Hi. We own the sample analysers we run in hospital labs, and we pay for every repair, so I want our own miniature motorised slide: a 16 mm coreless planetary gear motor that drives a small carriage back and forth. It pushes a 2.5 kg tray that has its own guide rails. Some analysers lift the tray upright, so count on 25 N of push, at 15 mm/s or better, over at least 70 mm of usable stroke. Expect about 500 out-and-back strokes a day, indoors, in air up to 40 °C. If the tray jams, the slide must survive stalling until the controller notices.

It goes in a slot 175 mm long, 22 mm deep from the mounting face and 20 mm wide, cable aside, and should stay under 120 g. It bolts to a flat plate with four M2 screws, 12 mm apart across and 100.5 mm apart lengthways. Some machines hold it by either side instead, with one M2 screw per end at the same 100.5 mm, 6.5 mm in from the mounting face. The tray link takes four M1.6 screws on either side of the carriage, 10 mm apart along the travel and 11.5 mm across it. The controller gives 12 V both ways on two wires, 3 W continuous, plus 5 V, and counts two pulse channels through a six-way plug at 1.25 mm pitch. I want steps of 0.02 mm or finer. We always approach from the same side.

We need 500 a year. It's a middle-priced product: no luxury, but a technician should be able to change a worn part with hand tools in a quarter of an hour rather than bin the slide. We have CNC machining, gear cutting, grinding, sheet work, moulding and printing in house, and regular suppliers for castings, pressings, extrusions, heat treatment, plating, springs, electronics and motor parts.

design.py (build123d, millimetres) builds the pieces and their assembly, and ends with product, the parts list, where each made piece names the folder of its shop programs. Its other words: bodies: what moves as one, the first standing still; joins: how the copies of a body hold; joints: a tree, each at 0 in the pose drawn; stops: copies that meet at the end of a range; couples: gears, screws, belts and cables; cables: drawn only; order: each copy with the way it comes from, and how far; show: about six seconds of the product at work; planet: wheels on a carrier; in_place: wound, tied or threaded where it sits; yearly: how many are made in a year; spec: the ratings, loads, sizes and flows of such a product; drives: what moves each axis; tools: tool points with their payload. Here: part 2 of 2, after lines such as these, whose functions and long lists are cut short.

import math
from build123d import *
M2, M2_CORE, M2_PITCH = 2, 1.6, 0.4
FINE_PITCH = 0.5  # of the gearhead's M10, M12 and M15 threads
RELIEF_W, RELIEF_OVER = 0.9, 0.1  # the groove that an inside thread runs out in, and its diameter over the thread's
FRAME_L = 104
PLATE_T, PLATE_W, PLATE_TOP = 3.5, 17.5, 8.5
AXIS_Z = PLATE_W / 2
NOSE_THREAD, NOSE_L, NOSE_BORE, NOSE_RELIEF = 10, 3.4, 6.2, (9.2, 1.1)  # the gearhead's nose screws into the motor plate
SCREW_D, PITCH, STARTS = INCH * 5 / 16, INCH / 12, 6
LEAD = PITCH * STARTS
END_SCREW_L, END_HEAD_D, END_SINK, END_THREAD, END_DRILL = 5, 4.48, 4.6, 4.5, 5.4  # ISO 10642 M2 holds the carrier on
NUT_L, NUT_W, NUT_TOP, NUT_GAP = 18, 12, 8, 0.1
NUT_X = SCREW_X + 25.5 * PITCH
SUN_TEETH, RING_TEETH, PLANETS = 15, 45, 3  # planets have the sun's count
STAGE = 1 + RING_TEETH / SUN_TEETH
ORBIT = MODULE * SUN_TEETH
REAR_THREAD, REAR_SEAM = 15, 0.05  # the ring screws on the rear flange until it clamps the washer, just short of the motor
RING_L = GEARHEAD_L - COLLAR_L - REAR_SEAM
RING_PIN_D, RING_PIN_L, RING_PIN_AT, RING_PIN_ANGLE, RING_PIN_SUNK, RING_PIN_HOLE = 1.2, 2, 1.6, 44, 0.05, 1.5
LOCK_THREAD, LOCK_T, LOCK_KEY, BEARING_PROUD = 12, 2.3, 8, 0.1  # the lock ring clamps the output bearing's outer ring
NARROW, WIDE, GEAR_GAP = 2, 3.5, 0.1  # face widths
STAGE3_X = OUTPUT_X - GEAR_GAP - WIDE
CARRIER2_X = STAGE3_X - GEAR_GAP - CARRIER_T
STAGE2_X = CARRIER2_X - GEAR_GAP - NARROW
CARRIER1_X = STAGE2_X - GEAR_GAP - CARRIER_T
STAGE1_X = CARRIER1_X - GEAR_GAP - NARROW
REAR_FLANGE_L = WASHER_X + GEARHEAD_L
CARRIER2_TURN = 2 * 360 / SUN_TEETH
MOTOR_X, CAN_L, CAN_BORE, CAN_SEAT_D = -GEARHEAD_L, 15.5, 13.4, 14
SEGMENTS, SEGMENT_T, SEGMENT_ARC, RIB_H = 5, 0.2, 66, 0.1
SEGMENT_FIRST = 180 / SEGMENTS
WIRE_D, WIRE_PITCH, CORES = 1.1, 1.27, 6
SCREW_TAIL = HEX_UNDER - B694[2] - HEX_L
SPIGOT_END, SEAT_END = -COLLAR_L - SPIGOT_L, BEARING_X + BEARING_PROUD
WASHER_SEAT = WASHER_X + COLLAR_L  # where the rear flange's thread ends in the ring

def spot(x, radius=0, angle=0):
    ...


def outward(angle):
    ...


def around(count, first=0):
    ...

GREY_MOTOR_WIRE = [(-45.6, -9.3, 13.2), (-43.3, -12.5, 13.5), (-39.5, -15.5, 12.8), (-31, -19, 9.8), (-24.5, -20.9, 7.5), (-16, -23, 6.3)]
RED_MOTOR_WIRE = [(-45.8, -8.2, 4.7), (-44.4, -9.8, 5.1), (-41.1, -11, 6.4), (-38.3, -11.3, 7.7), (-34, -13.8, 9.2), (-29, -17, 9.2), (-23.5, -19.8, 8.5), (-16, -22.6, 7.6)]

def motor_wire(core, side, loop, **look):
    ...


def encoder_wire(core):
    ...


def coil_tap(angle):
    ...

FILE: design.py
# ---------------------------------------------------------------- product

def copies(name, *numbers):
    return [f"{name}-{n}" for n in numbers]


def made(name, material, finish, **more):
    return {name: {"folder": name.lower().replace(" ", "_"), "material": material, "finish": finish, **more}}


def bought(name, sold_as, material, finish, grams, **more):
    return {name: {"bought": sold_as, "material": material, "finish": finish, "grams": grams, **more}}


def thread(male, d, pitch, z0, z1):
    return {"male": male, "d": d, "pitch": pitch, "from": [0, 0, z0], "to": [0, 0, z1]}


def hinge(name, on, where):
    return {"name": name, "type": "hinge", "on": on, "moves": name, "at": where, "axis": [1, 0, 0]}


def put(*names, way=-1, travel=10, **more):
    return {"put": list(names), "from": [way, 0, 0] if way in (1, -1) else list(way), "travel": travel, **more}


ALUMINIUM, GEAR_STEEL, STAINLESS, SOFT_STEEL = "aluminium 6061-T6", "alloy steel 42CrMo4", "stainless steel 303", "free-cutting steel 11SMnPb30"
CAN_STEEL, CONTACT_BRONZE = "mild steel S235", "phosphor bronze"
CAP_PLASTIC = "PPS-GF40"  # stays firm round the posts while the wires are soldered to them
PLANET_BRONZE = "phosphor bronze"  # on hard ground pins; a hardened steel planet's 2 mm bore can't be ground here
SEGMENT_COPIES = copies("Commutator segment", *range(1, SEGMENTS + 1))
COMMUTATOR = ["Commutator core-1", *SEGMENT_COPIES, "Commutator ring-1"]
COMMUTATOR_SOLD_AS = "micro-motor commutator 4.2 x 3.1, bore 2, five bars with tangs, clad with silver-copper-nickel, 1 A"
# carrier's body, planets' x, first planet's angle, planets, sun's body, sun
STAGES = [("first carrier", STAGE1_X + NARROW / 2, 0, copies("Planet", 1, 2, 3), "rotor", "Pinion-1"),
          ("second carrier", STAGE2_X + NARROW / 2, CARRIER2_TURN, copies("Planet", 4, 5, 6), "first carrier", "Middle sun-1"),
          ("screw", STAGE3_X + WIDE / 2, 0, copies("Output planet", 1, 2, 3), "second carrier", "Output sun-1")]
NUT_BACK = PLATE_T + NUT_L / 2 - NUT_X
NUT_OUT = FRAME_L - PLATE_T - NUT_L / 2 - NUT_X

# The magnet gives 0.7 T at the coil, whose 780 turns of 0.09 wire give 11 mN m an ampere at 22 ohms: 2.6 mN m at 5,600 rpm, and 5.8 mN m stalled.
VOLTS, OHMS, NM_PER_AMP, RATED_AMPS, IDLE_AMPS = 12, 22, 0.011, 0.25, 0.015
# Thread and track are greased with PTFE grease for plastics. With the nut's drag on the base the screw gives 0.75 on fresh grease, and is rated at 0.63.
GEARHEAD_EFFICIENCY, SCREW_EFFICIENCY, FRESH_EFFICIENCY = 0.61, 0.63, 0.75
MM_PER_RADIAN = LEAD / (2 * math.pi * STAGE**3)
NEWTONS_PER_AMP = 1000 * NM_PER_AMP / MM_PER_RADIAN * GEARHEAD_EFFICIENCY * SCREW_EFFICIENCY
RATED_THRUST, STALL_THRUST = (round((amps - IDLE_AMPS) * NEWTONS_PER_AMP) for amps in (RATED_AMPS, VOLTS / OHMS))
RATED_SPEED = round((VOLTS - RATED_AMPS * OHMS) / NM_PER_AMP * MM_PER_RADIAN)
MOST_THRUST = round(STALL_THRUST * FRESH_EFFICIENCY / SCREW_EFFICIENCY)

product = {
    "name": "16 mm coreless planetary gear motor with lead-screw slide",
    "yearly": 500,
    "pieces": {
        **made("Frame", ALUMINIUM, "#dadad8 anodised aluminium", threads=[{**thread(False, NOSE_THREAD, FINE_PITCH, 0, 0), "to": [PLATE_T, 0, 0]}]),
        **made("Lead screw", STAINLESS, "#aca294 stainless steel", threads=[thread(False, M2, M2_PITCH, SCREW_TAIL, SCREW_TAIL + END_THREAD)]),
        **made("Nut", "acetal (POM)", "white plastic"),
        **made("Front flange", STAINLESS, "#bdb9b4 satin stainless steel",
               threads=[thread(True, NOSE_THREAD, FINE_PITCH, NOSE_L, NOSE_RELIEF[1]), thread(False, LOCK_THREAD, FINE_PITCH, SPIGOT_END, SEAT_END - RELIEF_W)]),
        **made("Lock ring", "brass C360", "brass", threads=[thread(True, LOCK_THREAD, FINE_PITCH, LOCK_T, 0)]),
        **made("Ring gear", GEAR_STEEL, "#bdbab7 satin nickel", threads=[thread(False, REAR_THREAD, FINE_PITCH, -RING_L, WASHER_SEAT - RELIEF_W)]),
        **made("Output carrier", GEAR_STEEL, "steel"),
        **made("Carrier plate", GEAR_STEEL, "steel"),
        **made("Output planet", PLANET_BRONZE, "bronze"),
        **made("Planet", PLANET_BRONZE, "bronze"),
        **made("Output sun", GEAR_STEEL, "steel"),
        **made("Middle sun", GEAR_STEEL, "steel"),
        **made("Pinion", GEAR_STEEL, "steel"),
        **made("Separating washer", "stainless spring steel 301", "stainless steel"),
        **made("Rear flange", ALUMINIUM, "aluminium", threads=[thread(True, REAR_THREAD, FINE_PITCH, REAR_FLANGE_L, 0)]),
        **made("Motor can", CAN_STEEL, "#1b1c1b blackened steel", set=True),
        **made("Bearing sleeve", SOFT_STEEL, "blackened steel"),
        **made("Motor shaft", "stainless steel 420", "stainless steel"),
        **made("Shaft collar", GEAR_STEEL, "steel"),
        **made("Rotor hub", "PBT-GF30", "black plastic"),
        **made("Brush cap", CAP_PLASTIC, "black plastic"),
        **made("Terminal post", CONTACT_BRONZE, "bronze"),
        **made("Brush", CONTACT_BRONZE, "bronze", flexible=True),
        **made("Encoder board", "FR4", "green plastic"),
        **made("Encoder sleeve", ALUMINIUM, "#756a78 anodised aluminium"),
        **made("Encoder lid", ALUMINIUM, "#75737a anodised aluminium"),
        **bought("Far bearing outer", "flanged ball bearing MF95ZZ 5 x 9 x 3", "steel", "steel", 0.5),
        **bought("Far bearing inner", "flanged ball bearing MF95ZZ 5 x 9 x 3", "steel", "steel", 0.2),
        **bought("Output bearing outer", "ball bearing 694ZZ 4 x 11 x 4", "steel", "steel", 1.3),
        **bought("Output bearing inner", "ball bearing 694ZZ 4 x 11 x 4", "steel", "steel", 0.45),
        **bought("Shim", "shim ring 5 x 7 x 0.3, steel", "steel", "steel", 0.04),
        **bought("Circlip", "shaft circlip DIN 471 5 x 0.6, groove 4.8 x 0.7", "spring steel", "blackened spring steel", 0.08, flexible=True),
        **bought("Ring pin", "grooved pin 1.2 x 2, steel", "steel", "steel", 0.017),
        **bought("Output pin", "hardened dowel pin 2 p6 x 6, steel", "hardened steel, 60 HRC", "ground steel", 0.15),
        **bought("Planet pin", "hardened dowel pin 2 p6 x 4, steel", "hardened steel, 60 HRC", "ground steel", 0.1),
        "Carrier screw": {"bought": "ISO10642 M2x5"},
        "Motor screw": {"bought": "ISO4762 M1.6x4"},
        **bought("Field magnet", "tube magnet 10.5 x 5.5 x 8, magnetised across, neodymium N42H", "neodymium", "nickel", 3.8),
        **bought("Coil cup", "self-bonded coreless motor winding 12.8 x 11 x 9.5, five taps, 22 ohms, 12 V 3 W", "copper", "copper", 2.1),
        **bought("Commutator core", COMMUTATOR_SOLD_AS, "PPS-GF40", "green plastic", 0.04),
        **bought("Commutator segment", COMMUTATOR_SOLD_AS, "copper", "silver", 0.018),
        **bought("Commutator ring", COMMUTATOR_SOLD_AS, "phenolic laminate", "#7a3b22 plastic", 0.005),
        **bought("Varistor", "ring varistor 7.8 x 5.35 x 0.5, five electrodes, 18 V", "ceramic", "dark grey ceramic", 0.06),
        **bought("Motor bush", "flanged sintered bronze bush 2 x 4 x 3", "sintered bronze", "bronze", 0.2),
        **bought("Thrust washer", "ptfe washer M2, 2.2 x 5 x 0.3", "PTFE", "white plastic", 0.01),
        **bought("Encoder magnet", "ring magnet 10 x 2.05 x 1.5, 14 poles on its face, bonded neodymium", "neodymium", "dark grey plastic", 0.7),
        **bought("Notch resin", "epoxy potting resin, grey-green", "epoxy resin", "#7f8d86 plastic", 0.05),
        **bought("Hole resin", "epoxy potting resin, dark", "epoxy resin", "#3c3a38 plastic", 0.004),
        **bought("Plug", "crimp plug, 6 ways, 1.25 mm pitch, keyed, 1 A", "PA6", "white plastic", 0.15),
    },
    "bodies": {
        "frame": ["Frame-1"],
        "nut": ["Nut-1"],
        "screw": ["Lead screw-1", "Output carrier-1", "Carrier screw-1", "Shim-1", "Circlip-1", "Far bearing inner-1", "Output bearing inner-1", *copies("Output pin", 1, 2, 3)],
        "second carrier": ["Carrier plate-2", "Output sun-1", *copies("Planet pin", 4, 5, 6)],
        "first carrier": ["Carrier plate-1", "Middle sun-1", *copies("Planet pin", 1, 2, 3)],
        "rotor": ["Motor shaft-1", "Pinion-1", "Shaft collar-1", "Rotor hub-1", "Coil cup-1", *COMMUTATOR, "Varistor-1", "Encoder magnet-1", *copies("Thrust washer", 1, 2)],  # the washers lie loose on the shaft
        **{planet.lower(): [planet] for *_, planets, _, _ in STAGES for planet in planets},
    },
    "joins": [
        ["Far bearing outer-1", "Frame-1", "press"],
        ["Circlip-1", "Lead screw-1", "snap"],
        *[[p, other, "press"] for p in copies("Ring pin", 1, 2) for other in ("Ring gear-1", "Front flange-1")],
        *[[p, "Output carrier-1", "press"] for p in copies("Output pin", 1, 2, 3)],
        *[[p, "Carrier plate-1", "press"] for p in ["Middle sun-1", *copies("Planet pin", 1, 2, 3)]],
        *[[p, "Carrier plate-2", "press"] for p in ["Output sun-1", *copies("Planet pin", 4, 5, 6)]],
        ["Bearing sleeve-1", "Motor can-1", "press"], ["Field magnet-1", "Bearing sleeve-1", "glue"],
        *[[b, "Bearing sleeve-1", "press"] for b in copies("Motor bush", 1, 2)],
        ["Rotor hub-1", "Motor shaft-1", "overmould"], ["Coil cup-1", "Rotor hub-1", "glue"],
        ["Commutator core-1", "Motor shaft-1", "press"], *[["Varistor-1", s, "solder"] for s in SEGMENT_COPIES],
        ["Shaft collar-1", "Motor shaft-1", "press"], ["Pinion-1", "Motor shaft-1", "press"], ["Encoder magnet-1", "Motor shaft-1", "glue"],
        ["Motor can-1", "Brush cap-1", "stake"],
        *[join for n in (1, 2) for join in (["Brush cap-1", f"Terminal post-{n}", "glue"], [f"Brush-{n}", f"Terminal post-{n}", "weld"], ["Encoder board-1", f"Terminal post-{n}", "solder"])],
        ["Encoder sleeve-1", "Brush cap-1", "glue"], ["Encoder lid-1", "Encoder sleeve-1", "glue"],
        *[[r, "Encoder sleeve-1", "glue"] for r in ["Notch resin-1", *copies("Hole resin", 1, 2)]],
    ],
    "joints": [
        {"name": "travel", "type": "slide", "on": "frame", "moves": "nut", "at": spot(NUT_X), "axis": [1, 0, 0], "range": [NUT_BACK, NUT_OUT]},
        hinge("screw", "frame", spot(0)),
        hinge("second carrier", "frame", spot(CARRIER2_X)),
        hinge("first carrier", "frame", spot(CARRIER1_X)),
        hinge("rotor", "frame", spot(MOTOR_X)),
        *[hinge(planet.lower(), carrier, spot(x, ORBIT, a)) for carrier, x, first, planets, _, _ in STAGES for planet, a in zip(planets, around(PLANETS, first))],
    ],
    "stops": [{"joint": "travel", "at": NUT_BACK, "between": ["Nut-1", "Frame-1"]}, {"joint": "travel", "at": NUT_OUT, "between": ["Nut-1", "Frame-1"]}],
    "couples": [
        {"follows": "screw", "drive": "travel", "ratio": -360 / LEAD, "between": ["Lead screw-1", "Nut-1"], "starts": STARTS},
        *[{"follows": sun_body, "drive": carrier, "ratio": STAGE, "between": [sun, planets[0]], "planet": True} for carrier, _, _, planets, sun_body, sun in STAGES[::-1]],
        *[{"follows": planet.lower(), "drive": carrier, "ratio": -RING_TEETH / SUN_TEETH, "between": [planet, "Ring gear-1"], "planet": True} for carrier, _, _, planets, _, _ in STAGES for planet in planets],
    ],
    "drives": [{"joint": "travel", "by": ["Field magnet-1", "Coil cup-1"], "rated": RATED_THRUST, "peak": STALL_THRUST, "speed": RATED_SPEED, "brake": False}],
    "tools": [{"on": "Nut-1", "at": [NUT_X, 0, AXIS_Z + NUT_W / 2], "payload_kg": 2.5}],  # pushed along the screw; the load runs on a guide of its own, and the user bolts down both plates
    # Motor rail: 12 V, 0.25 A rated and 0.55 A stalled, from the user's H-bridge, whose stop button cuts it; plug 1 (red) and 2, to the terminal posts, brushes, commutator and coil.
    # The H-bridge limits lasting current to 0.3 A, which keeps the coil to 2 W. The controller homes on the motor plate at 3 V (90 N on arrival), then keeps 1 mm off both plates.
    # A run into a plate at full speed spends the rotor's 50 mJ: up to 370 N and 1 N m, which is a static load of 185 N on the output bearing and 150 MPa on the hexagon.
    # The controller must therefore be set to hold the carriage to 17 mm/s, or 2,400 counts a second, which halves the blow.
    # Encoder rail: 5 V, 12 mA, from the user's controller; plug 4 (5 V) and 6 (ground). The Hall latches' outputs A and B go to its counter on plug 3 and 5.
    # There is no limit switch and no brake: without power, an upright load of more than about 1.5 kg sinks.
    "cables": [
        motor_wire(0, -1, RED_MOTOR_WIRE, finish="#d8234f plastic"),
        motor_wire(1, 1, GREY_MOTOR_WIRE),
        *[encoder_wire(core) for core in range(2, CORES)],
        *[coil_tap(a) for a in around(SEGMENTS, SEGMENT_FIRST)],
    ],
    "order": [
        {"group": "commutator", "steps": [  # as its supplier builds it
            {"put": ["Commutator core-1"]}, *[put(bar, way=outward(a), travel=3) for bar, a in zip(SEGMENT_COPIES, around(SEGMENTS, SEGMENT_FIRST))], put("Commutator ring-1", travel=4)]},
        {"group": "rotor", "steps": [
            {"put": ["Motor shaft-1"]}, put("Rotor hub-1", travel=15),  # moulded on the shaft
            put("@commutator", travel=13), put("Varistor-1", travel=13),  # the tangs go into the hub's slots, and the varistor is soldered on them
            put("Coil cup-1", way=1, travel=22),  # its five taps are laid in the notches and welded to the tangs' open ends
            put("Thrust washer-2", way=1, travel=20)]},
        *[{"group": f"terminal {n}", "steps": [{"put": [f"Terminal post-{n}"]}, put(f"Brush-{n}", way=1, travel=4)]} for n in (1, 2)],  # two laser spots through the brush's root
        # The flats key the posts; their heat-proof epoxy cures while both free brushes rest on a 2.6 gauge pin in the cap's middle. Contact oil on the fingers.
        {"group": "brush gear", "steps": [{"put": ["Brush cap-1"]}, put("@terminal 1", way=1), put("@terminal 2", way=1)]},
        {"group": "motor", "steps": [
            {"put": ["Bearing sleeve-1"]}, put("Motor bush-1", way=1, travel=4), put("Motor bush-2", travel=4), put("Field magnet-1"), put("Motor can-1", travel=16),
            put("@rotor", travel=24), put("Thrust washer-1", way=1, travel=7), put("Shaft collar-1", way=1, travel=7),
            put("@brush gear", travel=13),  # turned until the idle current is the same both ways, then the can's rim is rolled
            put("Pinion-1", way=1, travel=4),  # collar and pinion are pressed on with retaining compound in their bores, while an anvil backs the shaft's rear end
            put("Rear flange-1", way=1, travel=8), put(*copies("Motor screw", 1, 2), way=1, travel=7)]},  # with thread-locking compound
        {"group": "last carrier", "steps": [{"put": ["Output carrier-1"]}, put(*copies("Output pin", 1, 2, 3), travel=4)]},  # all planet pins are pressed flush on an anvil, with retaining compound, which holds the loosest pair of the fit
        {"group": "output", "steps": [
            {"put": ["Front flange-1"]}, put("Output bearing outer-1", "Output bearing inner-1", travel=7), put("Lock ring-1", travel=4),  # 1 N m, with thread-locking compound
            put("Lead screw-1", way=1, travel=14), put("@last carrier", travel=5), put("Carrier screw-1", travel=9),  # 0.25 N m, with thread-locking compound
            put(*copies("Output planet", 1, 2, 3), travel=4)]},  # grease holds all planets on their pins
        {"group": "second stage", "steps": [{"put": ["Carrier plate-2"]}, put("Output sun-1", way=1, travel=3), put(*copies("Planet pin", 4, 5, 6), travel=4), put(*copies("Planet", 4, 5, 6), travel=3)]},
        {"group": "first stage", "steps": [{"put": ["Carrier plate-1"]}, put("Middle sun-1", way=1, travel=3), put(*copies("Planet pin", 1, 2, 3), travel=4), put(*copies("Planet", 1, 2, 3), travel=3)]},
        {"group": "gear motor", "steps": [
            {"put": ["@motor"]}, put("Separating washer-1", way=1, travel=4), put("Ring gear-1", way=1, travel=8),  # screwed on while empty: 0.5 N m, with thread-locking compound
            put("@first stage", way=1, travel=21), put("@second stage", way=1, travel=17), put("@output", way=1, travel=12),  # each is turned into mesh and sinks by its own weight
            *[put(p, way=outward(a), travel=4) for p, a in zip(copies("Ring pin", 1, 2), around(2, RING_PIN_ANGLE))],  # the ring is turned on its slip fit until a gauge pin passes
            put("Encoder sleeve-1"),  # the motor wires are now threaded in and soldered to the posts through its open end
            put("Encoder board-1", travel=8), put("Encoder magnet-1", travel=4), put("Encoder lid-1", travel=3),
            {"put": ["Notch resin-1", *copies("Hole resin", 1, 2)], "in_place": "poured"}]},
        {"put": ["Frame-1"]},
        put("Far bearing outer-1", "Far bearing inner-1", way=1, travel=4),
        put("Nut-1", way=(0, 1, 0), travel=18),  # thread and track are greased
        # The nose is tightened by the collar's flats to 2 N m, with medium thread-locking compound; the wires may then leave in any direction. Nut or gear motor is changed by undoing it and the circlip.
        put("@gear motor", travel=8.5 * LEAD, lead=LEAD, at=spot(0)),
        put("Shim-1", way=1, travel=3), put("Circlip-1", way=1, travel=3),
        put("Plug-1", way=(0, 0, 1), travel=5),
    ],
    "show": [{"move": {"travel": 33}, "seconds": 2}, {"move": {"travel": -33}, "seconds": 4}, {"move": {"travel": 0}, "seconds": 2}],
    "spec": {"grams": 100, "volts": VOLTS, "watts": VOLTS * RATED_AMPS, "loads": [{"on": "Nut-1", "newtons": MOST_THRUST, "way": [way, 0, 0], "at": spot(NUT_X)} for way in (1, -1)]},
}
